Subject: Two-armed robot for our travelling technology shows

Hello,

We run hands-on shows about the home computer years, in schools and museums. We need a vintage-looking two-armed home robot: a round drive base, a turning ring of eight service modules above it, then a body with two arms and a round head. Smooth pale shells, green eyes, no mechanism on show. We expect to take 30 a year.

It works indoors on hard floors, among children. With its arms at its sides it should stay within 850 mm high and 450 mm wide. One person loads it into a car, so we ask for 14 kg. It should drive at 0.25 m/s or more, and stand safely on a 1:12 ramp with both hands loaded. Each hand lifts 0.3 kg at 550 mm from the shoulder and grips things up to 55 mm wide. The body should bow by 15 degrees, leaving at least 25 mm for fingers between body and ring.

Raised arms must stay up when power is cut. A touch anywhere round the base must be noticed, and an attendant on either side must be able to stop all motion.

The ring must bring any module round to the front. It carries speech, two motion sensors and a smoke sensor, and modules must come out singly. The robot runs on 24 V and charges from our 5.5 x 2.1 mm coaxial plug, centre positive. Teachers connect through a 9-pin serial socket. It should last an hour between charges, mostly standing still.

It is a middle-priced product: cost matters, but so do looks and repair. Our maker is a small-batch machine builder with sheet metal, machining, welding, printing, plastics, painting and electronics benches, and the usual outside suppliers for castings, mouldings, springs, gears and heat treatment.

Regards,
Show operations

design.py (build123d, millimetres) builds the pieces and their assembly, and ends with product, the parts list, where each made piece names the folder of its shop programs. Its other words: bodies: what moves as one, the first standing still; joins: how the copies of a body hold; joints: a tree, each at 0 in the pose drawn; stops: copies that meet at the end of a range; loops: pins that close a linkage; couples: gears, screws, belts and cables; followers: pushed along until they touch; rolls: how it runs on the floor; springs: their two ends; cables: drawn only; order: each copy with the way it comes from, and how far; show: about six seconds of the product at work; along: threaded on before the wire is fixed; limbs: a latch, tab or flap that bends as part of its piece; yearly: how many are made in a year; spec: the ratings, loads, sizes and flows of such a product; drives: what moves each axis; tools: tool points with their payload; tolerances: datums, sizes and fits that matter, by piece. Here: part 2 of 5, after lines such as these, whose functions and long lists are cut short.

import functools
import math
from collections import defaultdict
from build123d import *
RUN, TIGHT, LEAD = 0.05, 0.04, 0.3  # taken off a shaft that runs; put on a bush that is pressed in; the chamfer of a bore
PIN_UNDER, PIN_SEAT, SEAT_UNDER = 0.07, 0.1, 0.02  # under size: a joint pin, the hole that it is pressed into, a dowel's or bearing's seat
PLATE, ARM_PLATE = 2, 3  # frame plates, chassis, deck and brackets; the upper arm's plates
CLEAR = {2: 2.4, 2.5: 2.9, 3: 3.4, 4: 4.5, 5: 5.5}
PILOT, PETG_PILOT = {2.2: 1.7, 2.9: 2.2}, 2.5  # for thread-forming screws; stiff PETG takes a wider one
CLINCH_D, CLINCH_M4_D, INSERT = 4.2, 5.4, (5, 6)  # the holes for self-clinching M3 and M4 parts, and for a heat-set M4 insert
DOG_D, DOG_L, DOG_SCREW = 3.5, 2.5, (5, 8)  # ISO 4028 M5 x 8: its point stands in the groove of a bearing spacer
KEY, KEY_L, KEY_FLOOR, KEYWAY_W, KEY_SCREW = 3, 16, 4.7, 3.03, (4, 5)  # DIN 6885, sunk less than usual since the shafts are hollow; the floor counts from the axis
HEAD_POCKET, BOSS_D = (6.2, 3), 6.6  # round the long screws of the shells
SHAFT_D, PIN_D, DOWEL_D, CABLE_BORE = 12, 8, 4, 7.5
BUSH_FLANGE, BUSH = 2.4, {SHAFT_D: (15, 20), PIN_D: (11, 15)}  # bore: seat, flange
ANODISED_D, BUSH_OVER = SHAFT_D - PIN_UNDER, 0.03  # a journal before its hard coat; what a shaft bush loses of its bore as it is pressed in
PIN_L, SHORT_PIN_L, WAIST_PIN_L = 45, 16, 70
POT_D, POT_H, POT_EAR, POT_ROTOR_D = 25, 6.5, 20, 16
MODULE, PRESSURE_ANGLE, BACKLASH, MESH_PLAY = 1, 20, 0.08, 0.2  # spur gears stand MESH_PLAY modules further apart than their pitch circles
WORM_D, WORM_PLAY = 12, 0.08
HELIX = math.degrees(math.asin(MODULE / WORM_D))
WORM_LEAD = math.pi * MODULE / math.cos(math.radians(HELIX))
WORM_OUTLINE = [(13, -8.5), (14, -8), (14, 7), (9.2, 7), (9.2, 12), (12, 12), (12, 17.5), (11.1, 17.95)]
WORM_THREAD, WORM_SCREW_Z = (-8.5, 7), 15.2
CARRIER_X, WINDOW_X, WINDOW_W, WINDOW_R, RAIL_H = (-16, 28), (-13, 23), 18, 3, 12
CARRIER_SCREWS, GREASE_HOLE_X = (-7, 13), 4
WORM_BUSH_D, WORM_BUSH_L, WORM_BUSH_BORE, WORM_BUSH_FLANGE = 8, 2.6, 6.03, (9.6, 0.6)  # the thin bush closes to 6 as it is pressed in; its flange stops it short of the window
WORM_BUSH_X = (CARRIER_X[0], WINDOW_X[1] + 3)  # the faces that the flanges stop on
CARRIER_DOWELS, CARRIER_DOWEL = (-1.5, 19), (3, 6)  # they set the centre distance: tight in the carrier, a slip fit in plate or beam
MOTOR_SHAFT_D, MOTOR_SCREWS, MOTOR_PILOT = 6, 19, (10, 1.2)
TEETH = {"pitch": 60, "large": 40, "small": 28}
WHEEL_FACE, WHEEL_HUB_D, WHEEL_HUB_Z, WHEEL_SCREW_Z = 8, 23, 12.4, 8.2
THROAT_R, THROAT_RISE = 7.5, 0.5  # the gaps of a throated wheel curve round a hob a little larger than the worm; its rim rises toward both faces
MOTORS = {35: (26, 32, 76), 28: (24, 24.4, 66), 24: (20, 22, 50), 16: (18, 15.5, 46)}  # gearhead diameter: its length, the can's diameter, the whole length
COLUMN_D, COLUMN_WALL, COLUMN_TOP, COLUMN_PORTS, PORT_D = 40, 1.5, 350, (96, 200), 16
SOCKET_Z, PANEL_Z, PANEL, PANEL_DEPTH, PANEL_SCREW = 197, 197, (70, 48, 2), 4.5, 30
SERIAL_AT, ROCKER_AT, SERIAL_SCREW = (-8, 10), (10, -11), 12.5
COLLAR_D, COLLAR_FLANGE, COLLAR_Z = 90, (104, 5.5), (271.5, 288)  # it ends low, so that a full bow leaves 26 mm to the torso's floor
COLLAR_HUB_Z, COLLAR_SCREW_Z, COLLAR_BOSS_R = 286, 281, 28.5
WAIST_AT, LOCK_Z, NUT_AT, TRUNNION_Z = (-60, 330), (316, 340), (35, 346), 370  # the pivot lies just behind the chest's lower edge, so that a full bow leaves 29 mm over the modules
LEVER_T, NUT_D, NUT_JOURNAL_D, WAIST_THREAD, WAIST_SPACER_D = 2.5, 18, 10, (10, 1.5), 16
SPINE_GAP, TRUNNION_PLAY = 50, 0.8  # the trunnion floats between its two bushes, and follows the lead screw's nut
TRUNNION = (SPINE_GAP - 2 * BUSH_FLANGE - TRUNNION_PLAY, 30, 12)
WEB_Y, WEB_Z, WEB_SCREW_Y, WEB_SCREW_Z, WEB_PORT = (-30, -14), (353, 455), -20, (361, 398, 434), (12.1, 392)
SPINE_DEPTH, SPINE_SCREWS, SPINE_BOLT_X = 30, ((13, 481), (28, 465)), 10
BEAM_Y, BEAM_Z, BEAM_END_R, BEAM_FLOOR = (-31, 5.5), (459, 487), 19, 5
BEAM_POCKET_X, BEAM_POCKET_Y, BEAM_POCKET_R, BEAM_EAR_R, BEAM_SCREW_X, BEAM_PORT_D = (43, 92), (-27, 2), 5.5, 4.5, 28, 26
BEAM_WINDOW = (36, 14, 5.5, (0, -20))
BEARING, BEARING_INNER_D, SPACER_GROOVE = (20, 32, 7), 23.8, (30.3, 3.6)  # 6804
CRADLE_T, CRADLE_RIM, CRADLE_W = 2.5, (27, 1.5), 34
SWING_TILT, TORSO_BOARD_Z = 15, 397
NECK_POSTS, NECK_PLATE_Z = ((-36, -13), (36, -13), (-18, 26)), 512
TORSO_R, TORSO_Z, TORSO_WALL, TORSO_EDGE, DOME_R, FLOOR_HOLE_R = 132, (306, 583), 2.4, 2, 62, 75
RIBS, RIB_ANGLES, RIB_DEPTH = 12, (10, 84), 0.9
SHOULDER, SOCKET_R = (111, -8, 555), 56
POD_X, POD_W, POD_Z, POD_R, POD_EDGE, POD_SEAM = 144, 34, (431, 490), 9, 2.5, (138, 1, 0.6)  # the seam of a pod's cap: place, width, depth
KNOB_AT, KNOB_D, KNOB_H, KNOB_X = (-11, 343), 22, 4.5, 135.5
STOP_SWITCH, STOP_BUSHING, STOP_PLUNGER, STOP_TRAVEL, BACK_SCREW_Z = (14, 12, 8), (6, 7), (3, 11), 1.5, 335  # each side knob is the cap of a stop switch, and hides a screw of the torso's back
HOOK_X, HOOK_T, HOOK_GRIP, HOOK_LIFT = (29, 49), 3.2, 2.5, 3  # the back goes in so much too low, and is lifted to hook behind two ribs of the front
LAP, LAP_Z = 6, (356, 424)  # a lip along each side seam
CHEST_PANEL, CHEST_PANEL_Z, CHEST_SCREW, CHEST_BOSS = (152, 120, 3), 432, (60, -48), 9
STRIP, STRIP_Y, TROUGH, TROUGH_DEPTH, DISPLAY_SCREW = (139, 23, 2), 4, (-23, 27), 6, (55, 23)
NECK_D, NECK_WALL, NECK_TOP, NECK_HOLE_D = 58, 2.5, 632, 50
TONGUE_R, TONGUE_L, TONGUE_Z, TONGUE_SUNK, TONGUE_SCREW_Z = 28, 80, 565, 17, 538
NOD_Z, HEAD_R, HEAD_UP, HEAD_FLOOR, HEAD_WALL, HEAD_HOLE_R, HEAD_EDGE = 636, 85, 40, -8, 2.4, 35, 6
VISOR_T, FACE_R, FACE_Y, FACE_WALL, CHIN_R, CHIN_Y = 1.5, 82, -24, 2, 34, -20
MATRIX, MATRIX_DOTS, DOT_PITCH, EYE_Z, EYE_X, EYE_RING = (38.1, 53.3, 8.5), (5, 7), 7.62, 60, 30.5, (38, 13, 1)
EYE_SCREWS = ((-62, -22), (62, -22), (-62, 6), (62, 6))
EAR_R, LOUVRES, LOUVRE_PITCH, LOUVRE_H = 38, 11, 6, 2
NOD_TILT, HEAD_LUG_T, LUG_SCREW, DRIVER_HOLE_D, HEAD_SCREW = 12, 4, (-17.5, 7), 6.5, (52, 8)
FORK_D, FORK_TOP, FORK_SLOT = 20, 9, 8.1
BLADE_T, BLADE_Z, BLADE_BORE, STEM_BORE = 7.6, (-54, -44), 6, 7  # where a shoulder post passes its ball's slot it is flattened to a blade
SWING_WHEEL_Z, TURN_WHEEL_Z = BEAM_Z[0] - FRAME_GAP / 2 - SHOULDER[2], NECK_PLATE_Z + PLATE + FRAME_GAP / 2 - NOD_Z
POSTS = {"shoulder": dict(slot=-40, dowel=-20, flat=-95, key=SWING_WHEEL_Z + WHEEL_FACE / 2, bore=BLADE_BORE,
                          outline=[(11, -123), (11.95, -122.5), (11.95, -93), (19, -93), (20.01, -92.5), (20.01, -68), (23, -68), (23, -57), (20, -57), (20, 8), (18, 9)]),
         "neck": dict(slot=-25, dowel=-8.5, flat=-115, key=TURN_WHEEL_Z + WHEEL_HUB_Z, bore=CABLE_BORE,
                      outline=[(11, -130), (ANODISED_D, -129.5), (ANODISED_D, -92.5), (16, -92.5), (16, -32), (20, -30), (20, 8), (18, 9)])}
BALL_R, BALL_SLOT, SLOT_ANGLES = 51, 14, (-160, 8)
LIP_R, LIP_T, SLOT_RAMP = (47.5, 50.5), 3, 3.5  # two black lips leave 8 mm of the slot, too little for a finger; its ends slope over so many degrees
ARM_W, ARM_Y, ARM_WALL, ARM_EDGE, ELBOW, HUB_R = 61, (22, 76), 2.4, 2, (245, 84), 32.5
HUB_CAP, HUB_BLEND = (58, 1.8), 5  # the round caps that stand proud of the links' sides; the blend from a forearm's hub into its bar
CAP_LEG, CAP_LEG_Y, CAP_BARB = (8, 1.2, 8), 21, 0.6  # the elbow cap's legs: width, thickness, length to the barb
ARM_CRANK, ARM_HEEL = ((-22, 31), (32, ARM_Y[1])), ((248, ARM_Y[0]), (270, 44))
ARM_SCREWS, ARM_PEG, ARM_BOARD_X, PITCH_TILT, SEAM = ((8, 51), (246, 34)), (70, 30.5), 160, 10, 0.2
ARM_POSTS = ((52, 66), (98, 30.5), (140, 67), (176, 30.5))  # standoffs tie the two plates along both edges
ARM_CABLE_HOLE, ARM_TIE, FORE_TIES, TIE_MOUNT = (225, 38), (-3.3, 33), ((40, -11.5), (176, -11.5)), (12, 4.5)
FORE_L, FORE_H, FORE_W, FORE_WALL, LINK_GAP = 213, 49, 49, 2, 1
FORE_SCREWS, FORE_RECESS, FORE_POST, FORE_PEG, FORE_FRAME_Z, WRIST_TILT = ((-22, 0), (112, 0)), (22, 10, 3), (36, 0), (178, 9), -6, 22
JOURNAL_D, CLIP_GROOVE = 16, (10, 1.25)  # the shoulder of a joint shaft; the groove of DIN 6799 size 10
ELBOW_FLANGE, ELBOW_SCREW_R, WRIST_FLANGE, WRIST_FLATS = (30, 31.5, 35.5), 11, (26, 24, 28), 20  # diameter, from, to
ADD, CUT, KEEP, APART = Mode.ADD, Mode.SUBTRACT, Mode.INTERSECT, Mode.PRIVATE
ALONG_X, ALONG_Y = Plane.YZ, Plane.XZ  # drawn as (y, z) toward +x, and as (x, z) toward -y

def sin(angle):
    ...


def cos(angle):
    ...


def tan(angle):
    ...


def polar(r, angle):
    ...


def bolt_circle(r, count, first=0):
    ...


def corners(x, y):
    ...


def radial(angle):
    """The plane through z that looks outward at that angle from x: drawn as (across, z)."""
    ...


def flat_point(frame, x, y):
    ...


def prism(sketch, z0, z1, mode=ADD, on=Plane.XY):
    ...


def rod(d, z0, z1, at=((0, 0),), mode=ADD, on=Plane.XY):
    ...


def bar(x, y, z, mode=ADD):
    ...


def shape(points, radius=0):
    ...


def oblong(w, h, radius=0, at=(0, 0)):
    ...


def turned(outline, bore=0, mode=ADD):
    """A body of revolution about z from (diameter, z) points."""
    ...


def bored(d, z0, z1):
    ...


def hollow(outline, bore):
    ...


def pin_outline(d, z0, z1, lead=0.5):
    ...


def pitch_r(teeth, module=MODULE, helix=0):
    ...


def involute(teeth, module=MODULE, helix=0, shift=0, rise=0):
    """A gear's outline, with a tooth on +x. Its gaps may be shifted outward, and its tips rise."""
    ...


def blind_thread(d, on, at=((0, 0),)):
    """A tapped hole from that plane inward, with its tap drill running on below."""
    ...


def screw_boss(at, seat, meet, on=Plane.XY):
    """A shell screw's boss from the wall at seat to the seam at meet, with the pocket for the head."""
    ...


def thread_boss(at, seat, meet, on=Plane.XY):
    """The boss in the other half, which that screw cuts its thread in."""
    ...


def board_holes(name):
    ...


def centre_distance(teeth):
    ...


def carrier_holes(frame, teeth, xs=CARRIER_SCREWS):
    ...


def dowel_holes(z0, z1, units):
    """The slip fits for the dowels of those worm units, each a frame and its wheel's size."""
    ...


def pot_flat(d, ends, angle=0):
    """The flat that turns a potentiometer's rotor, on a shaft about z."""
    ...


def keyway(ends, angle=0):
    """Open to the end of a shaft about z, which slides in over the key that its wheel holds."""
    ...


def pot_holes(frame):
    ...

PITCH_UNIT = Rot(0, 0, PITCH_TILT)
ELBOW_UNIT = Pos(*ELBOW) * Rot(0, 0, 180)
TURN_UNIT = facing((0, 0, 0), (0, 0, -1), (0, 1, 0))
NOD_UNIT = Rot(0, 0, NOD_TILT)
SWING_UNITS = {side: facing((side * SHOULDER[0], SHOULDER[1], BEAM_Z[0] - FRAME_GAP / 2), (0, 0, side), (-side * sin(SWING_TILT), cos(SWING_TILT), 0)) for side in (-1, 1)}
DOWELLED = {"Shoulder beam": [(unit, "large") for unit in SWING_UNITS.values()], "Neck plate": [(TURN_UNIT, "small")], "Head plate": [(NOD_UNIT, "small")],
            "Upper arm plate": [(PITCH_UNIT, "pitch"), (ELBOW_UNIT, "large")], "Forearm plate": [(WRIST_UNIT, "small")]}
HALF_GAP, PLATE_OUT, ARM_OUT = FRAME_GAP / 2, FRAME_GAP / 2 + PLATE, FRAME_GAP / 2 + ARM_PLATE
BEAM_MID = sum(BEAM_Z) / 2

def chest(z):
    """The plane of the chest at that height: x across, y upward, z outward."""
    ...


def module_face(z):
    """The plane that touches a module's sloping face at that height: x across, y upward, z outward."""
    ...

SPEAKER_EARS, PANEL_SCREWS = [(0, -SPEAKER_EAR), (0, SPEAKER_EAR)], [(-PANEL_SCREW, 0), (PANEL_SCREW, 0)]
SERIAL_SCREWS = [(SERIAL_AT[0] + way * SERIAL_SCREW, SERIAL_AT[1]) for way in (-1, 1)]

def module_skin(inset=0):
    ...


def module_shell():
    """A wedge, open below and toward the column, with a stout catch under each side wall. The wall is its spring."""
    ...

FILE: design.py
def make_panel_module():
    face, (w, h, t), screws = module_face(PANEL_Z), PANEL, PANEL_SCREWS
    with BuildPart() as p:
        with BuildPart(mode=APART) as frame:
            prism(oblong(w + 4.6, h + 4.6, 3), -PANEL_DEPTH - t - 2, 0, on=face)
            rod(7, -PANEL_DEPTH - t - 8, 0, screws, on=face)
            add(module_skin(1), mode=KEEP)
        module_shell()
        add(frame.part)
        prism(oblong(w + 0.6, h + 0.6, 1.5), -PANEL_DEPTH - t, 1, CUT, face)
        prism(oblong(w - 18, h - 6, 2), -20, 0, CUT, face)
        rod(PILOT[2.9], -20, 0, screws, CUT, face)
    return p.part


def make_connector_panel():
    """Cut-outs for a D-sub 9 socket and a 19 x 13 rocker switch."""
    w, h, t = PANEL
    with BuildPart() as p:
        prism(oblong(w, h, 1.5), 0, t)
        prism(oblong(19.4, 11, 1, SERIAL_AT), 0, t, CUT)
        prism(oblong(19.2, 12.9, at=ROCKER_AT), 0, t, CUT)
        rod(CLEAR[3], 0, t, PANEL_SCREWS + SERIAL_SCREWS, CUT)
    return p.part


def make_waist_collar():
    """Hides the column just above the ring. Its flange laps over the modules; slackened and slid up 12 mm, it lets them out."""
    z0, z1 = COLLAR_Z
    with BuildPart() as p:
        turned([(COLLAR_FLANGE[0], z0), (COLLAR_FLANGE[0], z0 + COLLAR_FLANGE[1] - 1), (COLLAR_FLANGE[0] - 2, z0 + COLLAR_FLANGE[1]), (COLLAR_D, z0 + COLLAR_FLANGE[1]), (COLLAR_D, z1 - 2), (COLLAR_D - 4, z1)])
        rod(COLLAR_D - 6, z0 + 3, z1, mode=CUT)
        rod(COLUMN_D + 7, z0, COLLAR_HUB_Z)
        bar((-5, 5), (0, COLLAR_BOSS_R), (z0, COLLAR_HUB_Z))
        rod(COLUMN_D + 0.6, z0, z1, mode=CUT)
        for d, start in ((CLEAR[4], 0), (INSERT[0], COLLAR_BOSS_R - INSERT[1]), (INSERT[0] + 0.6, COLLAR_BOSS_R)):
            rod(d, start, COLLAR_D, [(0, COLLAR_SCREW_Z)], CUT, radial(90))
    return p.part


# ---------------------------------------------------------------- the worm unit, bushes, pins and shafts


def make_worm_carrier():
    """Holds motor and worm in line, and spaces a link's two plates. The wheel dips into its window."""
    with BuildPart() as p:
        bar(CARRIER_X, (-RAIL_H / 2, RAIL_H / 2), (-HALF_GAP, HALF_GAP))
        bar((WINDOW_X[1], CARRIER_X[1]), (-HALF_GAP, HALF_GAP), (-HALF_GAP, HALF_GAP))
        prism(oblong(WINDOW_X[1] - WINDOW_X[0], WINDOW_W, WINDOW_R, (sum(WINDOW_X) / 2, 0)), -RAIL_H / 2, RAIL_H / 2, CUT, ALONG_Y)
        rod(WORM_BUSH_D, *CARRIER_X, mode=CUT, on=ALONG_X)
        rod(MOTOR_PILOT[0], WORM_BUSH_X[1], CARRIER_X[1], mode=CUT, on=ALONG_X)
        rod(CLEAR[2.5], WINDOW_X[1], CARRIER_X[1], [(-MOTOR_SCREWS / 2, 0), (MOTOR_SCREWS / 2, 0)], CUT, ALONG_X)
        rod(3, -HALF_GAP, HALF_GAP, [(x, 0) for x in CARRIER_SCREWS], CUT)
        rod(CARRIER_DOWEL[0] - SEAT_UNDER, -HALF_GAP, HALF_GAP, [(x, 0) for x in CARRIER_DOWELS], CUT)
        rod(CLEAR[3], -HALF_GAP, HALF_GAP, [(GREASE_HOLE_X, 0)], CUT)  # for grease; in the head it also clears a screw's tip
    return p.part


WORM_ROOT_D = WORM_D - 2.5 * MODULE


def worm_gap(d):
    """The width of the worm's groove at that diameter."""
    return WORM_LEAD / 2 + WORM_PLAY + (d - WORM_D) * sin(PRESSURE_ANGLE) / cos(PRESSURE_ANGLE)


def make_worm():
    """Single start, right hand; its lead angle is under 5 degrees, so it holds the joint without current."""
    with BuildPart() as p:
        hollow(WORM_OUTLINE, MOTOR_SHAFT_D)
        section = shape([(d / 2, way * worm_gap(d) / 2) for d, way in ((WORM_ROOT_D, -1), (WORM_D + 3, -1), (WORM_D + 3, 1), (WORM_ROOT_D, 1))])
        turn = sweep(Plane.XZ * section, Edge.make_helix(WORM_LEAD, WORM_LEAD, WORM_D / 2), is_frenet=True, mode=APART)
        for k in range(-3, 3):
            add(Pos(0, 0, k * WORM_LEAD) * turn, mode=CUT)
        rod(3, 0, WORM_D, [(0, WORM_SCREW_Z)], CUT, ALONG_X)
    return p.part


WORM_BUSH_OUTLINE = [(WORM_BUSH_D - 0.3, -WORM_BUSH_L), (WORM_BUSH_D + RUN, 0.4 - WORM_BUSH_L), (WORM_BUSH_D + RUN, 0), (WORM_BUSH_FLANGE[0], 0), WORM_BUSH_FLANGE]


def make_worm_bush():
    with BuildPart() as p:
        hollow(WORM_BUSH_OUTLINE, WORM_BUSH_BORE)
    return p.part


def worm_wheel(teeth, dowel=0, throated=True):
    """Teeth about z = 0; throated ones wrap round the worm and bear along a line. It has a hub with a keyway and two holes for a set screw, or else is pinned in a fork."""
    half, twist = WHEEL_FACE / 2, math.degrees(WHEEL_FACE * tan(HELIX) / pitch_r(teeth, helix=HELIX))
    with BuildPart() as p:
        if throated:
            edge = involute(teeth, helix=HELIX, shift=THROAT_R - math.sqrt(THROAT_R**2 - half**2), rise=THROAT_RISE)
            loft([Pos(0, 0, way * half) * Rot(0, 0, way * twist / 2) * (edge if way else involute(teeth, helix=HELIX)) for way in (-1, 0, 1)])
        else:
            add(Solid.extrude_linear_with_rotation(Pos(0, 0, -half) * Rot(0, 0, -twist / 2) * involute(teeth, helix=HELIX), (0, 0, -half), (0, 0, WHEEL_FACE), twist))
        if dowel:
            bored(PIN_D - PIN_SEAT, -WHEEL_FACE / 2, WHEEL_FACE / 2)
            rod(DOWEL_D - SEAT_UNDER, -WHEEL_FACE, WHEEL_FACE, [(dowel, 0)], CUT)
        else:
            rod(WHEEL_HUB_D, WHEEL_FACE / 2, WHEEL_HUB_Z)
            bored(SHAFT_D, -WHEEL_FACE / 2, WHEEL_HUB_Z)
            bar((0, KEY_FLOOR + KEY + 0.1), (-KEY / 2, KEY / 2), (-half, WHEEL_HUB_Z), CUT)
            for angle in (0, 90):
                rod(KEY_SCREW[0], 0, WHEEL_HUB_D, [(0, WHEEL_SCREW_Z)], CUT, radial(angle))
    return p.part


PITCH_WHEEL_HOLES, PITCH_WHEEL_HOLE_D = bolt_circle(18, 6)[1:], 14


def make_pitch_wheel():
    with BuildPart() as p:
        add(worm_wheel(TEETH["pitch"], -POSTS["shoulder"]["dowel"]))
        rod(PITCH_WHEEL_HOLE_D, -WHEEL_FACE, WHEEL_FACE, PITCH_WHEEL_HOLES, CUT)
    return p.part


def make_nod_wheel():
    """The head is balanced on its pin, so plain helical teeth do."""
    return worm_wheel(TEETH["small"], -POSTS["neck"]["dowel"], throated=False)


def make_large_worm_wheel():
    return worm_wheel(TEETH["large"])


def make_small_worm_wheel():
    return worm_wheel(TEETH["small"])


def bush_outline(bore):
    seat, flange = BUSH[bore]
    return [(seat - 0.4, -PLATE), (seat + TIGHT, -PLATE + 0.4), (seat + TIGHT, 0), (flange, 0), (flange, BUSH_FLANGE - 0.3), (flange - 0.6, BUSH_FLANGE)]


def make_shaft_bush():
    with BuildPart() as p:
        hollow(bush_outline(SHAFT_D), SHAFT_D + BUSH_OVER)
    return p.part


def make_pin_bush():
    with BuildPart() as p:
        hollow(bush_outline(PIN_D), PIN_D)
    return p.part


PIN_FLAT, WAIST_PIN_FLAT = (PLATE_OUT, PIN_L / 2), (SPINE_GAP / 2 + PLATE, WAIST_PIN_L / 2)
POST_FLAT_ANGLE, SHAFT_FLAT_ANGLE = 270, 180  # they keep each wiper 20 degrees or more from the gap in its track
POST_KEY_ANGLE = POST_FLAT_ANGLE - 180


def joint_pin(d, length, flat=None):
    with BuildPart() as p:
        turned(pin_outline(d - PIN_UNDER, -length / 2, length / 2))
        if flat:
            pot_flat(d, flat)
    return p.part


def make_joint_pin():
    return joint_pin(PIN_D, PIN_L, PIN_FLAT)


def make_lock_pin():
    return joint_pin(PIN_D, PIN_L)


def make_trunnion_pin():
    return joint_pin(PIN_D, SHORT_PIN_L)


def make_waist_pin():
    return joint_pin(SHAFT_D, WAIST_PIN_L, WAIST_PIN_FLAT)


def fork_slot(slot):
    return oblong(FORK_SLOT, FORK_TOP + 10 - slot, 3.2, (0, (FORK_TOP + 10 + slot) / 2))


def fork_post(slot, dowel, flat, key, bore, outline):
    """A hollow post whose fork holds a worm wheel. The pin lies along x; the cable leaves under the wheel."""
    hollow(outline, bore)
    prism(fork_slot(slot), -FORK_D, FORK_D, CUT, ALONG_Y)
    rod(PIN_D - PIN_SEAT, -FORK_D, FORK_D, mode=CUT, on=ALONG_X)
    rod(DOWEL_D - SEAT_UNDER, -FORK_D, FORK_D, [(0, dowel)], CUT, ALONG_X)
    keyway((outline[0][1], key), POST_KEY_ANGLE)
    pot_flat(SHAFT_D, (outline[0][1], flat), POST_FLAT_ANGLE)


def blade_flank(side):
    """What is cut away beside the blade, drawn as (x, z)."""
    return oblong(FORK_D / 2 + 2, BLADE_Z[1] - BLADE_Z[0], 3.2, (side * (BLADE_T + FORK_D / 2 + 2) / 2, sum(BLADE_Z) / 2))


STEM_BORE_Z = BLADE_Z[0] - 2


def make_shoulder_post():
    bottom = POSTS["shoulder"]["outline"][0][1]
    with BuildPart() as p:
        fork_post(**POSTS["shoulder"])
        turned([(STEM_BORE + 2 * LEAD, bottom), (STEM_BORE, bottom + LEAD), (STEM_BORE, STEM_BORE_Z), (BLADE_BORE, STEM_BORE_Z + LEAD)], mode=CUT)
        for side in (-1, 1):
            prism(blade_flank(side), -FORK_D, FORK_D, CUT, ALONG_Y)
    return p.part


def journal(out):
    """The part of a joint shaft that runs in two plates, whose outer faces lie at -out and out."""
    seat, (groove_d, groove_w) = out + BUSH_FLANGE + 0.1, CLIP_GROOVE
    clip = -seat - RUN - groove_w
    return [(11, -seat - 3.5), (ANODISED_D, -seat - 3), (ANODISED_D, clip), (groove_d, clip), (groove_d, -seat - RUN), (ANODISED_D, -seat - RUN), (ANODISED_D, seat), (JOURNAL_D, seat)]


NECK_GROOVE = [TURN_WHEEL_Z + z for _, z in journal(PLATE_OUT)[3:5]]


def make_neck_post():
    """A clip under the lower neck plate keeps the head on."""
    with BuildPart() as p:
        fork_post(**POSTS["neck"])
        turned([(SHAFT_D, z) for z in NECK_GROOVE], CLIP_GROOVE[0], CUT)
    return p.part


def shaft_outline(out, flange, spigot=False):
    d, z0, z1 = flange
    return journal(out) + [(JOURNAL_D, z0), (d, z0), (d, z1)] + ([(SHAFT_D, z1), (SHAFT_D, z1 + PLATE - 0.4), (SHAFT_D - 0.8, z1 + PLATE)] if spigot else [])


ELBOW_SHAFT, WRIST_SHAFT = shaft_outline(ARM_OUT, ELBOW_FLANGE, spigot=True), shaft_outline(PLATE_OUT, WRIST_FLANGE)
ELBOW_HOLES = bolt_circle(ELBOW_SCREW_R, 3, 60)


def make_elbow_shaft():
    with BuildPart() as p:
        hollow(ELBOW_SHAFT, CABLE_BORE)
        pot_flat(SHAFT_D, (ELBOW_SHAFT[0][1], HALF_GAP), SHAFT_FLAT_ANGLE)
        keyway((ELBOW_SHAFT[0][1], WHEEL_FACE / 2))
        rod(3, *ELBOW_FLANGE[1:], ELBOW_HOLES, CUT)
    return p.part


def make_wrist_shaft():
    """The hand's shells close on the two flats of its flange."""
    with BuildPart() as p:
        hollow(WRIST_SHAFT, CABLE_BORE)
        pot_flat(SHAFT_D, (WRIST_SHAFT[0][1], HALF_GAP), SHAFT_FLAT_ANGLE)
        keyway((WRIST_SHAFT[0][1], WHEEL_FACE / 2))
        for way in (-1, 1):
            bar((-20, 20), (way * WRIST_FLATS / 2, way * 20), WRIST_FLANGE[1:], CUT)
    return p.part


# ---------------------------------------------------------------- waist and torso frame


def make_waist_lever():
    """Pinned to the column twice. It carries the waist pin in front; the lead screw's nut swivels in its tail. Drawn as (y, z)."""
    (y, z), (low, high), (nut_y, nut_z) = WAIST_AT, LOCK_Z, NUT_AT
    with BuildPart() as p:
        prism(shape([(y - 11, z - 7), (y - 4, z - 12), (-30, low - 1), (-9, low - 9), (9, low - 9), (nut_y + 10, nut_z - 6), (nut_y + 10, nut_z + 10), (nut_y - 8, nut_z + 10), (8, high + 9), (-12, high + 9), (y - 4, z + 12), (y - 11, z + 7)], 6), 0, LEVER_T)
        prism(oblong(26, 12, 5, (y / 2, z)), 0, LEVER_T, CUT)
        rod(SHAFT_D - PIN_SEAT, 0, LEVER_T, [WAIST_AT], CUT)
        rod(PIN_D - PIN_SEAT, 0, LEVER_T, [(0, low), (0, high)], CUT)
        rod(NUT_JOURNAL_D, 0, LEVER_T, [NUT_AT], CUT)
    return p.part


NUT_HALF = [(NUT_D, COLUMN_D / 2 - 0.1), (NUT_JOURNAL_D - RUN, COLUMN_D / 2 - 0.1), (NUT_JOURNAL_D - RUN, COLUMN_D / 2 + LEVER_T - 0.4), (NUT_JOURNAL_D - 0.8, COLUMN_D / 2 + LEVER_T)]
NUT_OUTLINE = [(d, -z) for d, z in NUT_HALF[::-1]] + NUT_HALF


def make_waist_nut():
    with BuildPart() as p:
        turned(NUT_OUTLINE)
        rod(WAIST_THREAD[0], -NUT_D, NUT_D, mode=CUT, on=ALONG_X)
    return p.part


TRUNNION_PIN_X = SPINE_GAP / 2 + PLATE - SHORT_PIN_L


def make_waist_trunnion():
    x, y, z = TRUNNION
    with BuildPart() as p:
        Box(x, y, z)
        rod(WAIST_THREAD[0] + 2, -z, z, mode=CUT)
        rod(CLEAR[2.5], -z, z, [(0, -MOTOR_SCREWS / 2), (0, MOTOR_SCREWS / 2)], CUT)
        rod(PIN_D - PIN_SEAT, -x, x, mode=CUT, on=ALONG_X)
    return p.part


TORSO_BOARD, WEB_SCREWS = Pos(0, TORSO_BOARD_Z) * Rot(0, 0, 90), [(WEB_SCREW_Y, z) for z in WEB_SCREW_Z]
WAIST_POT = Pos(*WAIST_AT) * Rot(0, 0, 90)


def make_torso_plate():
    """One of the two cheeks from the waist pin up to the spine block. Drawn as (y, z)."""
    back, top, (y, z), rear = BEAM_Y[1] + SPINE_DEPTH, BEAM_Z[1], WAIST_AT, NUT_AT[0] + 13
    nose = [(WEB_Y[0], WEB_Z[0] + 15), (y - 4, z + POT_EAR + 4), (y - 12, z + 5), (y - 12, z - 5), (y - 4, z - POT_EAR - 4), (y + 4, z - POT_EAR - 4), (y + 20, z - 8)]
    with BuildPart() as p:
        prism(shape([*nose, (26, z + 10), (rear, TRUNNION_Z - 8), (rear, TRUNNION_Z + 12), (back + 1, 460), (back + 1, top), (BEAM_Y[1] + 0.5, top), (BEAM_Y[1] + 0.5, WEB_Z[1] + 1), (WEB_Y[0], WEB_Z[1] + 1)], 3), 0, PLATE)
        prism(oblong(28, 62, 8, (4, 401)), 0, PLATE, CUT)
        rod(BUSH[SHAFT_D][0], 0, PLATE, [WAIST_AT], CUT)
        rod(BUSH[PIN_D][0], 0, PLATE, [(NUT_AT[0], TRUNNION_Z)], CUT)
        rod(CLEAR[5], 0, PLATE, SPINE_SCREWS, CUT)
        rod(CLEAR[3], 0, PLATE, WEB_SCREWS, CUT)
        rod(2, 0, PLATE, pot_holes(WAIST_POT), CUT)
        rod(CLINCH_D, 0, PLATE, [flat_point(TORSO_BOARD, *at) for at in board_holes("Axis board")], CUT)
    return p.part


def make_torso_web():
    """A channel between the cheeks' front edges: it takes the side loads of arms and head. The trunk cable passes through it."""
    half, (front, back) = SPINE_GAP / 2, WEB_Y
    with BuildPart() as p:
        with BuildSketch(mode=APART) as s:
            right = [(half, front), (half, back), (half - PLATE, back), (half - PLATE, front + PLATE)]
            Polygon(*right, *[(-x, y) for x, y in right[::-1]], align=None)
            for x, y, r in ((half, front, 2 * PLATE), (half - PLATE, front + PLATE, PLATE)):
                fillet([s.vertices().sort_by_distance((way * x, y))[0] for way in (-1, 1)], r)
        prism(s.sketch, *WEB_Z)
        rod(WEB_PORT[0], -front - PLATE, -front, [(0, WEB_PORT[1])], CUT, ALONG_Y)
        rod(CLINCH_D, -half, half, WEB_SCREWS, CUT, ALONG_X)
    return p.part


SPINE_BOLTS = [(-SPINE_BOLT_X, BEAM_MID), (SPINE_BOLT_X, BEAM_MID)]
BEAM_TOP = Plane((0, 0, BEAM_Z[1]), (1, 0, 0), (0, 0, -1))  # drawn as (x, -y) downward


def make_spine_block():
    half = SPINE_GAP / 2
    with BuildPart() as p:
        bar((-half, half), (BEAM_Y[1], BEAM_Y[1] + SPINE_DEPTH), BEAM_Z)
        rod(CLEAR[5], -BEAM_Y[1] - SPINE_DEPTH, -BEAM_Y[1], SPINE_BOLTS, CUT, ALONG_Y)
        for way in (-1, 1):
            blind_thread(5, Plane((-way * half, 0, 0), (0, 1, 0), (way, 0, 0)), [(y, way * z) for y, z in SPINE_SCREWS])
        blind_thread(3, BEAM_TOP, [(x, -y) for x, y in NECK_POSTS[2:]])
    return p.part


SHOULDERS = [(side * SHOULDER[0], SHOULDER[1]) for side in (-1, 1)]
SWING_POT_HOLES = [(x, y + way * POT_EAR) for x, y in SHOULDERS for way in (-1, 1)]
SWING_CARRIER_HOLES = [at for unit in SWING_UNITS.values() for at in carrier_holes(unit, TEETH["large"])]
BEAM_SCREWS = [(-BEAM_SCREW_X, BEAM_MID), (BEAM_SCREW_X, BEAM_MID)]
BEARING_FLOOR, SEAT_D, DOWEL_DEPTH = BEAM_Z[0] + BEAM_FLOOR, BEARING[1] + SEAT_UNDER, 3.2
SPACER_L, SPACER_Z, BEAM_EAR_Y = BEAM_Z[1] - BEARING_FLOOR - 2 * BEARING[2], (BEARING_FLOOR + BEAM_Z[1]) / 2, SHOULDER[1] + POT_EAR + BEAM_EAR_R


def beam_outline():
    x, y = SHOULDER[:2]
    front, back, ear = BEAM_Y[0], BEAM_Y[1], BEAM_EAR_Y
    right = [(x + 7, front), (x + BEAM_END_R, y - 8), (x + BEAM_END_R, y + 8), (x + 7, ear), (x - 7, ear), (x - 45, back)]
    return shape(right + [(-x, y) for x, y in right[::-1]], 7)


def beam_pockets():
    size = [b - a for a, b in (BEAM_POCKET_X, BEAM_POCKET_Y)]
    return [oblong(*size, BEAM_POCKET_R, (side * sum(BEAM_POCKET_X) / 2, sum(BEAM_POCKET_Y) / 2)) for side in (-1, 1)]

def make_shoulder_beam():
    """Each shoulder post slips in with its pair of 6804 bearings, and a dog screw keeps it there; the swing drives hang under the pockets."""
    z0, z1 = BEAM_Z
    with BuildPart() as p:
        prism(beam_outline(), z0, z1)
        rod(SEAT_D, BEARING_FLOOR, z1, SHOULDERS, CUT)
        chamfer(p.edges(Select.LAST).filter_by(GeomType.CIRCLE).group_by(Axis.Z)[-1], 2 * LEAD)
        rod(DOG_SCREW[0], -BEAM_EAR_Y, -SHOULDER[1], [(x, SPACER_Z) for x, _ in SHOULDERS], CUT, ALONG_Y)
        dowel_holes(z0, z0 + DOWEL_DEPTH, DOWELLED["Shoulder beam"])
        rod(BEAM_PORT_D, z0, z1, SHOULDERS, CUT)
        for pocket in beam_pockets():
            prism(pocket, BEARING_FLOOR, z1, CUT)
        prism(oblong(*BEAM_WINDOW), z0, z1, CUT)
        rod(CLEAR[3], z0, z1, SWING_CARRIER_HOLES, CUT)
        blind_thread(2, Plane.XY.offset(z0), SWING_POT_HOLES)
        blind_thread(3, BEAM_TOP, [(x, -y) for x, y in NECK_POSTS[:2]])
        blind_thread(5, ALONG_Y.offset(-BEAM_Y[1]), SPINE_BOLTS)
        blind_thread(4, Plane((0, BEAM_Y[0], 0), (-1, 0, 0), (0, 1, 0)), BEAM_SCREWS)
    return p.part


SPACER_OUTLINE, SPACER_BORE = pin_outline(BEARING[1] - 0.1, 0, SPACER_L, 0.3), 28
GROOVE_ENDS = (SPACER_L - SPACER_GROOVE[1]) / 2, (SPACER_L + SPACER_GROOVE[1]) / 2
INNER_SPACER_OUTLINE, INNER_SPACER_BORE = pin_outline(BEARING_INNER_D - 0.3, 0, SPACER_L, 0.3), BEARING[0] + 0.1


def make_bearing_spacer():
    """Between the outer rings; the dog screw's point stands in its groove."""
    with BuildPart() as p:
        hollow(SPACER_OUTLINE, SPACER_BORE)
        turned([(BEARING[1], z) for z in GROOVE_ENDS], SPACER_GROOVE[0], CUT)
    return p.part


def make_inner_spacer():
    with BuildPart() as p:
        hollow(INNER_SPACER_OUTLINE, INNER_SPACER_BORE)
    return p.part


def make_wheel_cradle():
    """Screwed under a swing drive, left or right. It keeps the worm wheel in line while the arm's post is out."""
    worm, (rim_d, rim_h) = centre_distance(TEETH["large"]), CRADLE_RIM
    with BuildPart() as p:
        prism(shape([(-rim_d / 2, 0), (rim_d / 2, 0), (CRADLE_W / 2, worm - 4), (CRADLE_W / 2, worm + 5), (-CRADLE_W / 2, worm + 5), (-CRADLE_W / 2, worm - 4)]), -CRADLE_T, 0)
        rod(rim_d, -CRADLE_T, rim_h)
        rod(WHEEL_HUB_D + 0.5, -0.2, rim_h, mode=CUT)
        rod(SHAFT_D + 1.5, -CRADLE_T, 0, mode=CUT)
        rod(3.2, -CRADLE_T, 0, [(way * x, worm) for x in CARRIER_SCREWS for way in (-1, 1)], CUT)
    return p.part


TURN_POT = Rot(0, 0, 120)


def make_neck_plate():
    with BuildPart() as p:
        prism(shape([(-42, -21.5), (42, -21.5), (42, -7), (27, 24), (6, 26), (-12, 32), (-26, 32), (-42, -7)], 4), 0, PLATE)
        rod(BUSH[SHAFT_D][0], 0, PLATE, mode=CUT)
        rod(CLEAR[3], 0, PLATE, [*NECK_POSTS, *carrier_holes(TURN_UNIT, TEETH["small"])], CUT)
        dowel_holes(0, PLATE, DOWELLED["Neck plate"])
        rod(2, 0, PLATE, pot_holes(TURN_POT), CUT)
    return p.part


# ---------------------------------------------------------------- torso shells


def is_crease(part, edge):
    normals = [face.normal_at(edge @ 0.5) for face in part.faces() if edge in face.edges()]
    return normals[0].get_angle(normals[-1]) > 5


@functools.cache
def torso_skin(inset=0):
    """A round-shouldered cylinder, cut by the sloping chest and hollowed for the two shoulder balls, with those edges blended."""
    with BuildPart(mode=APART) as socket:
        with Locations((SHOULDER[0] + 100, SHOULDER[1] - 100, SHOULDER[2] + 100)):
            Box(*[200 + 2 * (SOCKET_R + inset)] * 3)
        fillet(socket.edges(), SOCKET_R + inset)
    with BuildPart(mode=APART) as p:
        rod(2 * (TORSO_R - inset), TORSO_Z[0] + inset, TORSO_Z[1] - inset)
        fillet(p.edges().sort_by(Axis.Z)[-1], DOME_R - inset)
        split(bisect_by=chest(TORSO_Z[0]).offset(-inset), keep=Keep.BOTTOM)
        add([socket.part, socket.part.mirror(Plane.YZ)], mode=CUT)
        if not inset:
            creases = [e for e in p.edges() if e.center().Z > TORSO_Z[0] + 1 and is_crease(p.part, e)]
            fillet(creases, TORSO_EDGE)
    return p.part


def pods(inset, mode):
    """The blocks under the shoulders, which cover the swing wheels."""
    outline = oblong(2 * (POD_X - inset), POD_Z[1] - POD_Z[0] - 2 * inset, POD_R - inset, (0, sum(POD_Z) / 2))
    with BuildPart(mode=APART) as p:
        prism(outline, -SHOULDER[1] - POD_W / 2 + inset, -SHOULDER[1] + POD_W / 2 - inset, on=ALONG_Y)
        if not inset:
            fillet(p.edges().filter_by(Plane.XZ), POD_EDGE)
            x, w, depth = POD_SEAM
            for side, way in corners(1, 1):
                face = SHOULDER[1] + way * POD_W / 2
                bar((side * x, side * (x + w)), (face, face - way * depth), POD_Z, CUT)
    add(p.part, mode=mode)


CHEST_SCREWS = [(-CHEST_SCREW[0], CHEST_SCREW[1]), CHEST_SCREW]
SHELL_SEAT_Y, POST_HOLE_D, POST_HOLE_Z = BEAM_Y[0] - 4, BEARING[1] + 1.5, (SHOULDER[2] - SOCKET_R - 5, SHOULDER[2] - SOCKET_R + 7)
KNOB_SEAT_X, TAB_X, BACK_SCREW = TORSO_R + 0.2, TORSO_R - TORSO_WALL - 1.6, (KNOB_AT[0], BACK_SCREW_Z)
SWITCH_SEAT_X, BACK_SCREW_X = TAB_X + 0.1, KNOB_SEAT_X - 1
ROOF_Z, RIB_Y = TORSO_Z[1] - TORSO_WALL, -SEAM - HOOK_T


def make_torso_front():
    w, h, t = CHEST_PANEL
    panel = chest(CHEST_PANEL_Z)
    with BuildPart() as p:
        add(torso_skin())
        split(bisect_by=ALONG_Y.offset(SEAM))
        pods(0, ADD)
        add(torso_skin(TORSO_WALL), mode=CUT)
        pods(2.2, CUT)
        bar((-TORSO_R - 0.4, TORSO_R + 0.4), (0, POD_W), (BEAM_Z[0] - HALF_GAP - 5, BEAM_Z[0] - HALF_GAP + 5), CUT)  # passes the swing wheels
        bar((-SHOULDER[0] - BEAM_END_R - 0.4, SHOULDER[0] + BEAM_END_R + 0.4), (0, POD_W), (BEAM_Z[0] - 1, BEAM_Z[1] + 0.6), CUT)  # and the beam
        with BuildPart(mode=APART) as lift:  # the back rises behind the pods' roofs
            rod(2 * TORSO_R + 0.6, BEAM_Z[1], POD_Z[1] + 1)
            split(bisect_by=ALONG_Y.offset(SEAM), keep=Keep.BOTTOM)
        add(lift.part, mode=CUT)
        prism(oblong(w + 6, h + 6, 3), -t - 2.4, -1, on=panel)
        for x, z in BEAM_SCREWS:
            bar((x - 8, x + 8), (chest(z).origin.Y + 5, BEAM_Y[0]), (z - 9, z + 14))
        rod(12, -CHEST_BOSS - 2, -1, CHEST_SCREWS, on=panel)
        prism(oblong(w + 1.6, h + 1.6, 1), -t, 1, CUT, panel)
        prism(oblong(w - 6, TROUGH[1] - TROUGH[0] + 8, 2, (0, STRIP_Y + sum(TROUGH) / 2)), -10, 0, CUT, panel)
        rod(3.2, -CHEST_BOSS - 2, 0, CHEST_SCREWS, CUT, panel)
        rod(7.6, -CHEST_BOSS, 0, CHEST_SCREWS, CUT, panel)
        rod(CLEAR[4], 0, 60, BEAM_SCREWS, CUT, ALONG_Y)
        rod(8.6, -SHELL_SEAT_Y, 60, BEAM_SCREWS, CUT, ALONG_Y)
        rod(3.2, -10, 1, mode=CUT, on=chest(TONGUE_SCREW_Z))
        rod(2 * FLOOR_HOLE_R, TORSO_Z[0], TORSO_Z[0] + TORSO_WALL, mode=CUT)
        rod(NECK_HOLE_D, TONGUE_Z, NECK_TOP, mode=CUT)
        for side, (x, y) in zip((-1, 1), SHOULDERS):
            rod(POST_HOLE_D, *POST_HOLE_Z, [(x, y)], CUT)
            bar((x - POST_HOLE_D / 2, x + POST_HOLE_D / 2), (y, 0), POST_HOLE_Z, CUT)
            bar([side * end for end in HOOK_X], (RIB_Y, -SEAM), (ROOF_Z - HOOK_GRIP - 0.2, ROOF_Z))
            prism(oblong(13, 19, 6, (KNOB_AT[0], KNOB_AT[1] - 2.5)), side * SWITCH_SEAT_X, side * KNOB_SEAT_X, on=ALONG_X)
            rod(STOP_BUSHING[0] + 0.3, side * TAB_X, side * POD_X, [KNOB_AT], CUT, ALONG_X)
            rod(3.2, side * TAB_X, side * POD_X, [BACK_SCREW], CUT, ALONG_X)
            rod(HEAD_POCKET[0], side * BACK_SCREW_X, side * POD_X, [BACK_SCREW], CUT, ALONG_X)
    return p.part


def make_torso_back():
    """Ribbed round the top. It hooks into the front shell there and laps it down both sides; two tabs take the screws under the side knobs, which keep it lifted."""
    low, nose, inner = ROOF_Z - HOOK_GRIP - 0.4, RIB_Y - 0.1, TORSO_R - TORSO_WALL
    hook = [(1, ROOF_Z + 1), (1, low), (nose, low), (nose, ROOF_Z - 1), (nose - 0.8, ROOF_Z - 0.2), (nose - HOOK_T, ROOF_Z - 0.2), (nose - HOOK_T, low - HOOK_T), (6, low - HOOK_T), (14, ROOF_Z + 1)]
    lap = [(inner + 1, 0), (inner - 0.2, 0), (inner - 0.4, 2 - LAP), (inner - 1.2, -LAP), (inner - 2.4, -LAP), (inner - 2.2, 3), (inner + 0.5, 10)]
    with BuildPart() as p:
        add(torso_skin())
        add(torso_skin(TORSO_WALL), mode=CUT)
        split(bisect_by=ALONG_Y, keep=Keep.BOTTOM)
        for k in range(RIBS):
            angle = RIB_ANGLES[0] + k * (RIB_ANGLES[1] - RIB_ANGLES[0]) / (RIBS - 1)
            groove = Pos(TORSO_R - DOME_R, TORSO_Z[1] - DOME_R) * Rot(0, 0, angle) * shape([(DOME_R - RIB_DEPTH, 0.6), (DOME_R - RIB_DEPTH, -0.6), (DOME_R + 0.5, -2), (DOME_R + 0.5, 2)])
            revolve(Plane.XZ * groove, Axis.Z, mode=CUT)
        pods(-0.4, CUT)
        rod(2 * FLOOR_HOLE_R, TORSO_Z[0], TORSO_Z[0] + TORSO_WALL, mode=CUT)
        rod(NECK_HOLE_D, TONGUE_Z, NECK_TOP, mode=CUT)
        for side, (x, y) in zip((-1, 1), SHOULDERS):
            rod(POST_HOLE_D, *POST_HOLE_Z, [(x, y)], CUT)
            tab = [(TAB_X, KNOB_AT[0] - 8), (TAB_X, 1), (TAB_X + 2.4, 1), (TAB_X + 1, 20), (TAB_X - 7, 8), (TAB_X - 7, KNOB_AT[0] - 8)]
            prism(shape([(side * x, y) for x, y in tab]), BACK_SCREW_Z - 12, KNOB_AT[1] - STOP_SWITCH[2] / 2 - 0.4)
            rod(PETG_PILOT, side * (TAB_X - 7), side * TAB_X, [BACK_SCREW], CUT, ALONG_X)
            prism(shape(hook), *(side * end for end in HOOK_X), on=ALONG_X)
            prism(shape([(side * x, y) for x, y in lap]), *LAP_Z)
    return p.part


def make_neck_cover():
    """A tube that sits on the torso, with a rounded tongue down the chest."""
    with BuildPart() as p:
        with BuildSketch(chest(TONGUE_Z).offset(-TONGUE_SUNK)):
            Ellipse(TONGUE_R, TONGUE_L)
            split(bisect_by=Plane.YZ)
        axis = chest(TONGUE_Z).offset(-TONGUE_SUNK)
        revolve(axis=Axis(axis.origin, axis.y_dir))
        split(bisect_by=chest(TONGUE_Z))
        turned([(NECK_D, TONGUE_Z), (NECK_D, NECK_TOP - 1.5), (NECK_D - 3, NECK_TOP)])
        with BuildPart(mode=APART) as torso:
            rod(2 * TORSO_R, TORSO_Z[0], TORSO_Z[1])
            split(bisect_by=chest(TONGUE_Z), keep=Keep.BOTTOM)
        add(torso.part, mode=CUT)
        rod(NECK_D - 2 * NECK_WALL, TONGUE_Z + 5, NECK_TOP, mode=CUT)
        rod(PILOT[2.9], 0, 7.5, mode=CUT, on=chest(TONGUE_SCREW_Z))
    return p.part


DISPLAY_SCREWS = [(way * DISPLAY_SCREW[0], STRIP_Y + DISPLAY_SCREW[1]) for way in (-1, 1)]
DISPLAY_Z = -TROUGH_DEPTH - STRIP[2] - 1


def make_chest_panel():
    """Its face lies on z = 0. A trough slopes down to the dark strip; the display sits behind."""
    (w, h, t), (strip_w, strip_h, strip_t) = CHEST_PANEL, STRIP
    with BuildPart() as p:
        prism(oblong(w, h, 1), -t, 0)
        prism(oblong(w - 7, TROUGH[1] - TROUGH[0] + 6, 1.5, (0, STRIP_Y + sum(TROUGH) / 2)), DISPLAY_Z, -t)
        rod(7, -CHEST_BOSS, -t, CHEST_SCREWS)
        seat_x, seat_y = strip_w / 2 + 0.3, strip_h / 2 + 0.3
        trough = [(TROUGH[0], 0), (-seat_y, -TROUGH_DEPTH), (-seat_y, -TROUGH_DEPTH - strip_t), (seat_y, -TROUGH_DEPTH - strip_t), (seat_y, -TROUGH_DEPTH), (TROUGH[1], 0)]
        prism(Pos(STRIP_Y, 0) * shape(trough), -seat_x, seat_x, CUT, ALONG_X)
        prism(oblong(strip_w - 6, strip_h - 5, 1, (0, STRIP_Y)), DISPLAY_Z, 0, CUT)
        rod(PILOT[2.2], DISPLAY_Z, DISPLAY_Z + 5.6, DISPLAY_SCREWS, CUT)
        rod(PILOT[2.9], -CHEST_BOSS, -0.9, CHEST_SCREWS, CUT)
    return p.part


def make_chest_strip():
    with BuildPart() as p:
        prism(oblong(*STRIP[:2]), 0, STRIP[2])
    return p.part


# ---------------------------------------------------------------- head

NOD_CARRIER_HOLES = carrier_holes(NOD_UNIT, TEETH["small"])
HEAD_SCREWS = [(-HEAD_SCREW[0], HEAD_SCREW[1]), HEAD_SCREW]
HEAD_FLOOR_TOP, EYE_BOARD_Y = HEAD_FLOOR + HEAD_WALL, FACE_Y + MATRIX[2]


def head_ball(r, floor, mode=ADD):
    with BuildPart(mode=APART) as ball:
        with Locations((0, 0, HEAD_UP)):
            Sphere(r)
        split(bisect_by=Plane.XY.offset(floor))
    add(ball.part, mode=mode)


def make_head_shell():
    """The opaque back of the head, with a half round of louvres at each ear."""
    with BuildPart() as p:
        head_ball(HEAD_R, HEAD_FLOOR)
        fillet(p.faces().sort_by(Axis.Z)[0].edges(), HEAD_EDGE)
        head_ball(HEAD_R - HEAD_WALL, HEAD_FLOOR_TOP, CUT)
        keep_half(-1, ALONG_Y)
        rod(2 * HEAD_HOLE_R, HEAD_FLOOR, HEAD_FLOOR_TOP, mode=CUT)
        rod(3.2, HEAD_FLOOR, HEAD_FLOOR_TOP, HEAD_SCREWS, CUT)
        for k in range(LOUVRES):
            z = (k - LOUVRES // 2) * LOUVRE_PITCH
            bar((-HEAD_R, HEAD_R), (4, math.sqrt(EAR_R**2 - z * z)), (HEAD_UP + z - LOUVRE_H / 2, HEAD_UP + z + LOUVRE_H / 2), CUT)
    return p.part


def make_face():
    """The flat face behind the visor, with the eye window, the chin and the front half of the head's floor. Each of its two lugs takes two screws."""
    window = (3 * MATRIX[0] + 0.6, MATRIX[1] + 0.6)
    with BuildPart(mode=APART) as room:
        head_ball(FACE_R - FACE_WALL, HEAD_FLOOR_TOP)
        split(bisect_by=ALONG_Y.offset(-FACE_Y - FACE_WALL), keep=Keep.BOTTOM)
        with Locations((0, CHIN_Y, HEAD_FLOOR)):
            Sphere(CHIN_R - FACE_WALL)
        split(bisect_by=Plane.XY.offset(HEAD_FLOOR_TOP))
    with BuildPart(mode=APART) as rim:
        head_ball(HEAD_R - VISOR_T - 0.1, HEAD_FLOOR)
        with BuildPart(mode=APART) as band:
            bar((-HEAD_R, HEAD_R), (-5, 0), (HEAD_FLOOR, 2 * HEAD_R))
            bar((-HEAD_R, HEAD_R), (-HEAD_R, 0), (HEAD_FLOOR, HEAD_FLOOR_TOP))
        add(band.part, mode=KEEP)
    with BuildPart() as p:
        head_ball(FACE_R, HEAD_FLOOR)
        bar((-HEAD_R, HEAD_R), (FACE_Y, 0), (HEAD_FLOOR, 2 * HEAD_R), KEEP)
        with Locations((0, CHIN_Y, HEAD_FLOOR)):
            Sphere(CHIN_R)
        bar((-HEAD_R, HEAD_R), (-HEAD_R, 0), (HEAD_FLOOR, 2 * HEAD_R), KEEP)
        add(rim.part)
        add(room.part, mode=CUT)
        rod(2 * HEAD_HOLE_R, HEAD_FLOOR, HEAD_FLOOR_TOP, mode=CUT)
        prism(oblong(*window, at=(0, EYE_Z)), 0, HEAD_R, CUT, ALONG_Y)
        eye_screws = [(x, EYE_Z + z) for x, z in EYE_SCREWS]
        rod(6, -EYE_BOARD_Y, -FACE_Y - 1, eye_screws, on=ALONG_Y)
        rod(PILOT[2.2], -EYE_BOARD_Y, -FACE_Y - 1, eye_screws, CUT, ALONG_Y)
        for side, (x, y) in zip((-1, 1), HEAD_SCREWS):
            lug_y, lug_z = NOD_CARRIER_HOLES[0]
            low_y, low_z = LUG_SCREW
            lug = [(FACE_Y + 1, lug_z + 2), (low_y - 4, low_z - 3.5), (low_y + 3, low_z - 4), (lug_y + 4, lug_z - 4), (lug_y + 4, lug_z + 5), (FACE_Y + 1, lug_z + 13)]
            prism(shape(lug), side * PLATE_OUT, side * (PLATE_OUT + HEAD_LUG_T), on=ALONG_X)
            bar((x - 5, x + 5), (-14, y + 5), (HEAD_FLOOR_TOP, HEAD_FLOOR_TOP + 8))
            rod(DRIVER_HOLE_D, side * (PLATE_OUT + HEAD_LUG_T), side * HEAD_R, [NOD_CARRIER_HOLES[0], LUG_SCREW], CUT, ALONG_X)  # for screw and driver, before the visor goes on
        rod(3.2, -PLATE_OUT - HEAD_LUG_T, PLATE_OUT + HEAD_LUG_T, [NOD_CARRIER_HOLES[0], LUG_SCREW], CUT, ALONG_X)
        rod(PILOT[2.9], HEAD_FLOOR_TOP, HEAD_FLOOR_TOP + 8, HEAD_SCREWS, CUT)
    return p.part


def make_visor():
    """The clear front half of the head; its pole is +z, and it is trimmed flat toward -y."""
    with BuildPart() as p:
        Sphere(HEAD_R)
        Sphere(HEAD_R - VISOR_T, mode=CUT)
        bar((-HEAD_R, HEAD_R), (HEAD_FLOOR - HEAD_UP, HEAD_R), (0, HEAD_R), KEEP)
    return p.part


def make_eye_ring():
    """An opal diffuser on the LED matrices."""
    with BuildPart() as p:
        rod(EYE_RING[0], 0, EYE_RING[2])
        rod(EYE_RING[1], 0, EYE_RING[2], mode=CUT)
    return p.part


NOD_POT = Rot(0, 0, 90)


def make_head_plate():
    """Drawn as (y, z) from the nod axis"""
    with BuildPart() as p:
        prism(shape([(-5, -24.5), (5, -24.5), (12, -4), (20.5, 29.5), (-17, 24), (-22.5, 11), (-22.5, 2.5), (-12, -4)], 3), 0, PLATE)
        rod(BUSH[PIN_D][0], 0, PLATE, mode=CUT)
        rod(CLEAR[3], 0, PLATE, NOD_CARRIER_HOLES, CUT)
        rod(CLINCH_D, 0, PLATE, [LUG_SCREW], CUT)
        dowel_holes(0, PLATE, DOWELLED["Head plate"])
        rod(2, 0, PLATE, pot_holes(NOD_POT), CUT)
    return p.part


# ---------------------------------------------------------------- arms


def link_body(outline, width, inset):
    """A link's outside with rounded edges, or with inset the room in it."""
    with BuildPart(mode=APART) as p:
        prism(offset(outline, -inset, kind=Kind.INTERSECTION, mode=APART) if inset else outline, -width / 2 + inset, width / 2 - inset)
        if not inset:
            fillet(p.edges().filter_by(Plane.XY), ARM_EDGE)
    return p.part


@functools.cache
def upper_arm_body(inset):
    """The cranked box with the elbow's hub."""
    with BuildSketch(mode=APART) as s:
        Polygon((ARM_CRANK[0][0], ARM_Y[0]), *ARM_HEEL, (ARM_HEEL[1][0], ELBOW[1]), (ELBOW[0] - 28, ELBOW[1] + 9), (ELBOW[0] - 45, ARM_Y[1]), *ARM_CRANK[::-1], align=None)
        with Locations(ELBOW):
            Circle(HUB_R)
        fillet(s.vertices().filter_by(lambda v: v.X > ARM_CRANK[1][0] - 1 and abs(v.Y - ELBOW[1]) > 0.1), 4)
    return link_body(s.sketch, ARM_W, inset)


def keep_half(way, seam=Plane.XY):
    split(bisect_by=seam.offset(way * SEAM), keep=Keep.TOP if way > 0 else Keep.BOTTOM)


def hub_cap(at, face):
    (d, h), way = HUB_CAP, math.copysign(1, face)
    with BuildPart(mode=APART) as cap:
        rod(d, face - way, face + way * h, [at])
        fillet(cap.edges().sort_by(Axis.Z)[-1 if way > 0 else 0], h / 2)
    add(cap.part)


def slot_outline():
    """The slot in the arm's seam plane. Its ends slope, so that they lift a fingertip off and don't carry it into the socket."""
    (first, last), inner = SLOT_ANGLES, LIP_R[0] - 0.2
    return shape([(0, 0), polar(inner, first + SLOT_RAMP), polar(BALL_R + 0.2, first), *(polar(80, angle) for angle in (first, -105, -50, last)), polar(BALL_R + 0.2, last), polar(inner, last - SLOT_RAMP)])


def make_slot_lip():
    """A soft edging, bonded to one wall of the slot."""
    with BuildPart() as p:
        turned([(2 * LIP_R[1], 0), (2 * LIP_R[1], LIP_T)], 2 * LIP_R[0])
        prism(slot_outline(), 0, LIP_T, KEEP)
    return p.part


def ball_half(way):
    """Half of a shoulder ball, open toward the arm that it is bonded to. The post passes through its slot."""
    with BuildPart() as p:
        Sphere(BALL_R)
        Sphere(BALL_R - ARM_WALL, mode=CUT)
        add(upper_arm_body(ARM_WALL), mode=CUT)
        prism(slot_outline(), -BALL_SLOT / 2, BALL_SLOT / 2, CUT)
        rod(BOSS_D + 0.4, -ARM_W / 2, ARM_W / 2, ARM_SCREWS[:1], CUT)
        keep_half(way)
    return p.part


def make_right_ball_half():
    return ball_half(1)


def make_left_ball_half():
    return ball_half(-1)


def upper_arm_half(way, elbow_hole):
    """The half toward +z (way 1) takes the screw heads. A boss and a peg hold each half on its frame plate."""
    face = way * ARM_W / 2
    with BuildPart() as p:
        add(upper_arm_body(0))
        add(upper_arm_body(ARM_WALL), mode=CUT)
        Sphere(BALL_R + RUN, mode=CUT)
        keep_half(way)
        rod(10, way * ARM_OUT, face - way, [ARM_SCREWS[1]])
        rod(8, way * ARM_OUT, face - way, [ARM_PEG])
        rod(4, way * HALF_GAP, way * ARM_OUT, [ARM_PEG])
        for at in ARM_SCREWS:
            (screw_boss if way > 0 else thread_boss)(at, face, 0)
        if elbow_hole:
            rod(JOURNAL_D + 1.5, face - way * 3, face, [ELBOW], CUT)
        else:
            hub_cap(ELBOW, face)
    return p.part


def make_right_arm_outer():
    return upper_arm_half(1, True)


def make_right_arm_inner():
    return upper_arm_half(-1, False)


def make_left_arm_outer():
    return upper_arm_half(-1, True)


def make_left_arm_inner():
    return upper_arm_half(1, False)


ARM_BOARD, ELBOW_POT = Pos(ARM_BOARD_X, sum(ARM_Y) / 2), Rot(0, 0, -30)


def make_upper_arm_plate():
    """Two of these are the upper arm's spine; the motors stand through its windows"""
    rear, front, t = ARM_Y[0] + 3, ARM_Y[1] - 3, ARM_PLATE
    (head_l, can_d, motor_l), worm = MOTORS[35], centre_distance(TEETH["pitch"])
    chord = lambda d: round(2 * math.sqrt((d / 2) ** 2 - HALF_GAP**2) + 0.7, 1)
    with BuildPart() as p:
        prism(shape([(-24, -8), (-10, -24), (14, -24), (30, -4), (37.5, rear), (247, rear), (264, 44), (269.5, 90), (252, 107), (232, 105), (208, front), (33, front), (13, 56.5), (11, 45), (-19, 39.5)], 4), 0, t)
        prism(PITCH_UNIT * oblong(head_l + 1.4, chord(35), 0.8, (CARRIER_X[1] + head_l / 2, worm)), 0, t, CUT)
        prism(PITCH_UNIT * oblong(motor_l + 1.4, chord(can_d), 2, (CARRIER_X[1] + motor_l / 2 + 0.2, worm)), 0, t, CUT)
        prism(ELBOW_UNIT * oblong(MOTORS[28][0] + 1.6, chord(28), 0.5, (CARRIER_X[1] + MOTORS[28][0] / 2, centre_distance(TEETH["large"]))), 0, t, CUT)
        prism(oblong(70, 24, 8, (ARM_BOARD_X - 12, sum(ARM_Y) / 2)), 0, t, CUT)
        rod(BUSH[PIN_D][0], 0, t, mode=CUT)
        rod(BUSH[SHAFT_D][0], 0, t, [ELBOW], CUT)
        rod(CLEAR[3], 0, t, [*carrier_holes(PITCH_UNIT, TEETH["pitch"]), *carrier_holes(ELBOW_UNIT, TEETH["large"]), *ARM_POSTS], CUT)
        dowel_holes(0, t, DOWELLED["Upper arm plate"])
        rod(2, 0, t, pot_holes(PITCH_UNIT) + pot_holes(ELBOW_UNIT * ELBOW_POT), CUT)
        rod(CLINCH_D, 0, t, [flat_point(ARM_BOARD, *at) for at in board_holes("Arm board")], CUT)
        rod(BOSS_D + 0.3, 0, t, [ARM_SCREWS[1]], CUT)
        rod(4.3, 0, t, [ARM_PEG], CUT)
        rod(CABLE_BORE, 0, t, [ARM_CABLE_HOLE], CUT)
    return p.part


def forearm_half(way):
    """The same two halves, turned over, serve both arms. The inner one (way -1) lets both shafts through; the outer one takes both screw heads, and comes off the built arm."""
    face, plate = way * FORE_W / 2, FORE_FRAME_Z + way * PLATE_OUT
    with BuildSketch(mode=APART) as s:
        with Locations((FORE_L / 2, 0)):
            Rectangle(FORE_L, FORE_H)
        with Locations((0, 0), (FORE_L, 0)):
            Circle(HUB_R)
        fillet(s.vertices().filter_by(lambda v: abs(v.Y) > 1), HUB_BLEND)
    with BuildPart() as p:
        add(link_body(s.sketch, FORE_W, 0))
        add(link_body(s.sketch, FORE_W, FORE_WALL), mode=CUT)
        keep_half(way)
        rod(10, plate, face - way, FORE_SCREWS)
        rod(8, plate, face - way, [FORE_PEG])
        rod(4, plate - way * PLATE, plate, [FORE_PEG])
        if way > 0:
            hub_cap((FORE_L, 0), face)
            leg_w, leg_t, leg_l = CAP_LEG
            for side in (-1, 1):  # a sleeve for each leg of the elbow cap
                prism(oblong(leg_w + 4, leg_t + 5, 1, (0, side * (CAP_LEG_Y - leg_t / 2))), face - leg_l, face - 1)
                bar((-leg_w / 2 - 0.2, leg_w / 2 + 0.2), (side * (CAP_LEG_Y - leg_t - CAP_BARB - 0.4), side * (CAP_LEG_Y + 0.05)), (face - leg_l, face), CUT)
            w, h, depth = FORE_RECESS
            prism(oblong(w + 4, h + 4, 3, FORE_SCREWS[1]), face - depth - 2, face - 1)
            prism(oblong(w, h, 1.5, FORE_SCREWS[1]), face - depth, face, CUT)
            screw_boss(FORE_SCREWS[0], face, 0)
            screw_boss(FORE_SCREWS[1], face - depth, 0)
        else:
            for at in FORE_SCREWS:
                thread_boss(at, face, 0)
            rod(ELBOW_FLANGE[0] + 1, face, plate, mode=CUT)
            rod(BUSH[SHAFT_D][1] + 1, face, plate, [(FORE_L, 0)], CUT)
    return p.part


def make_forearm_outer():
    return forearm_half(1)
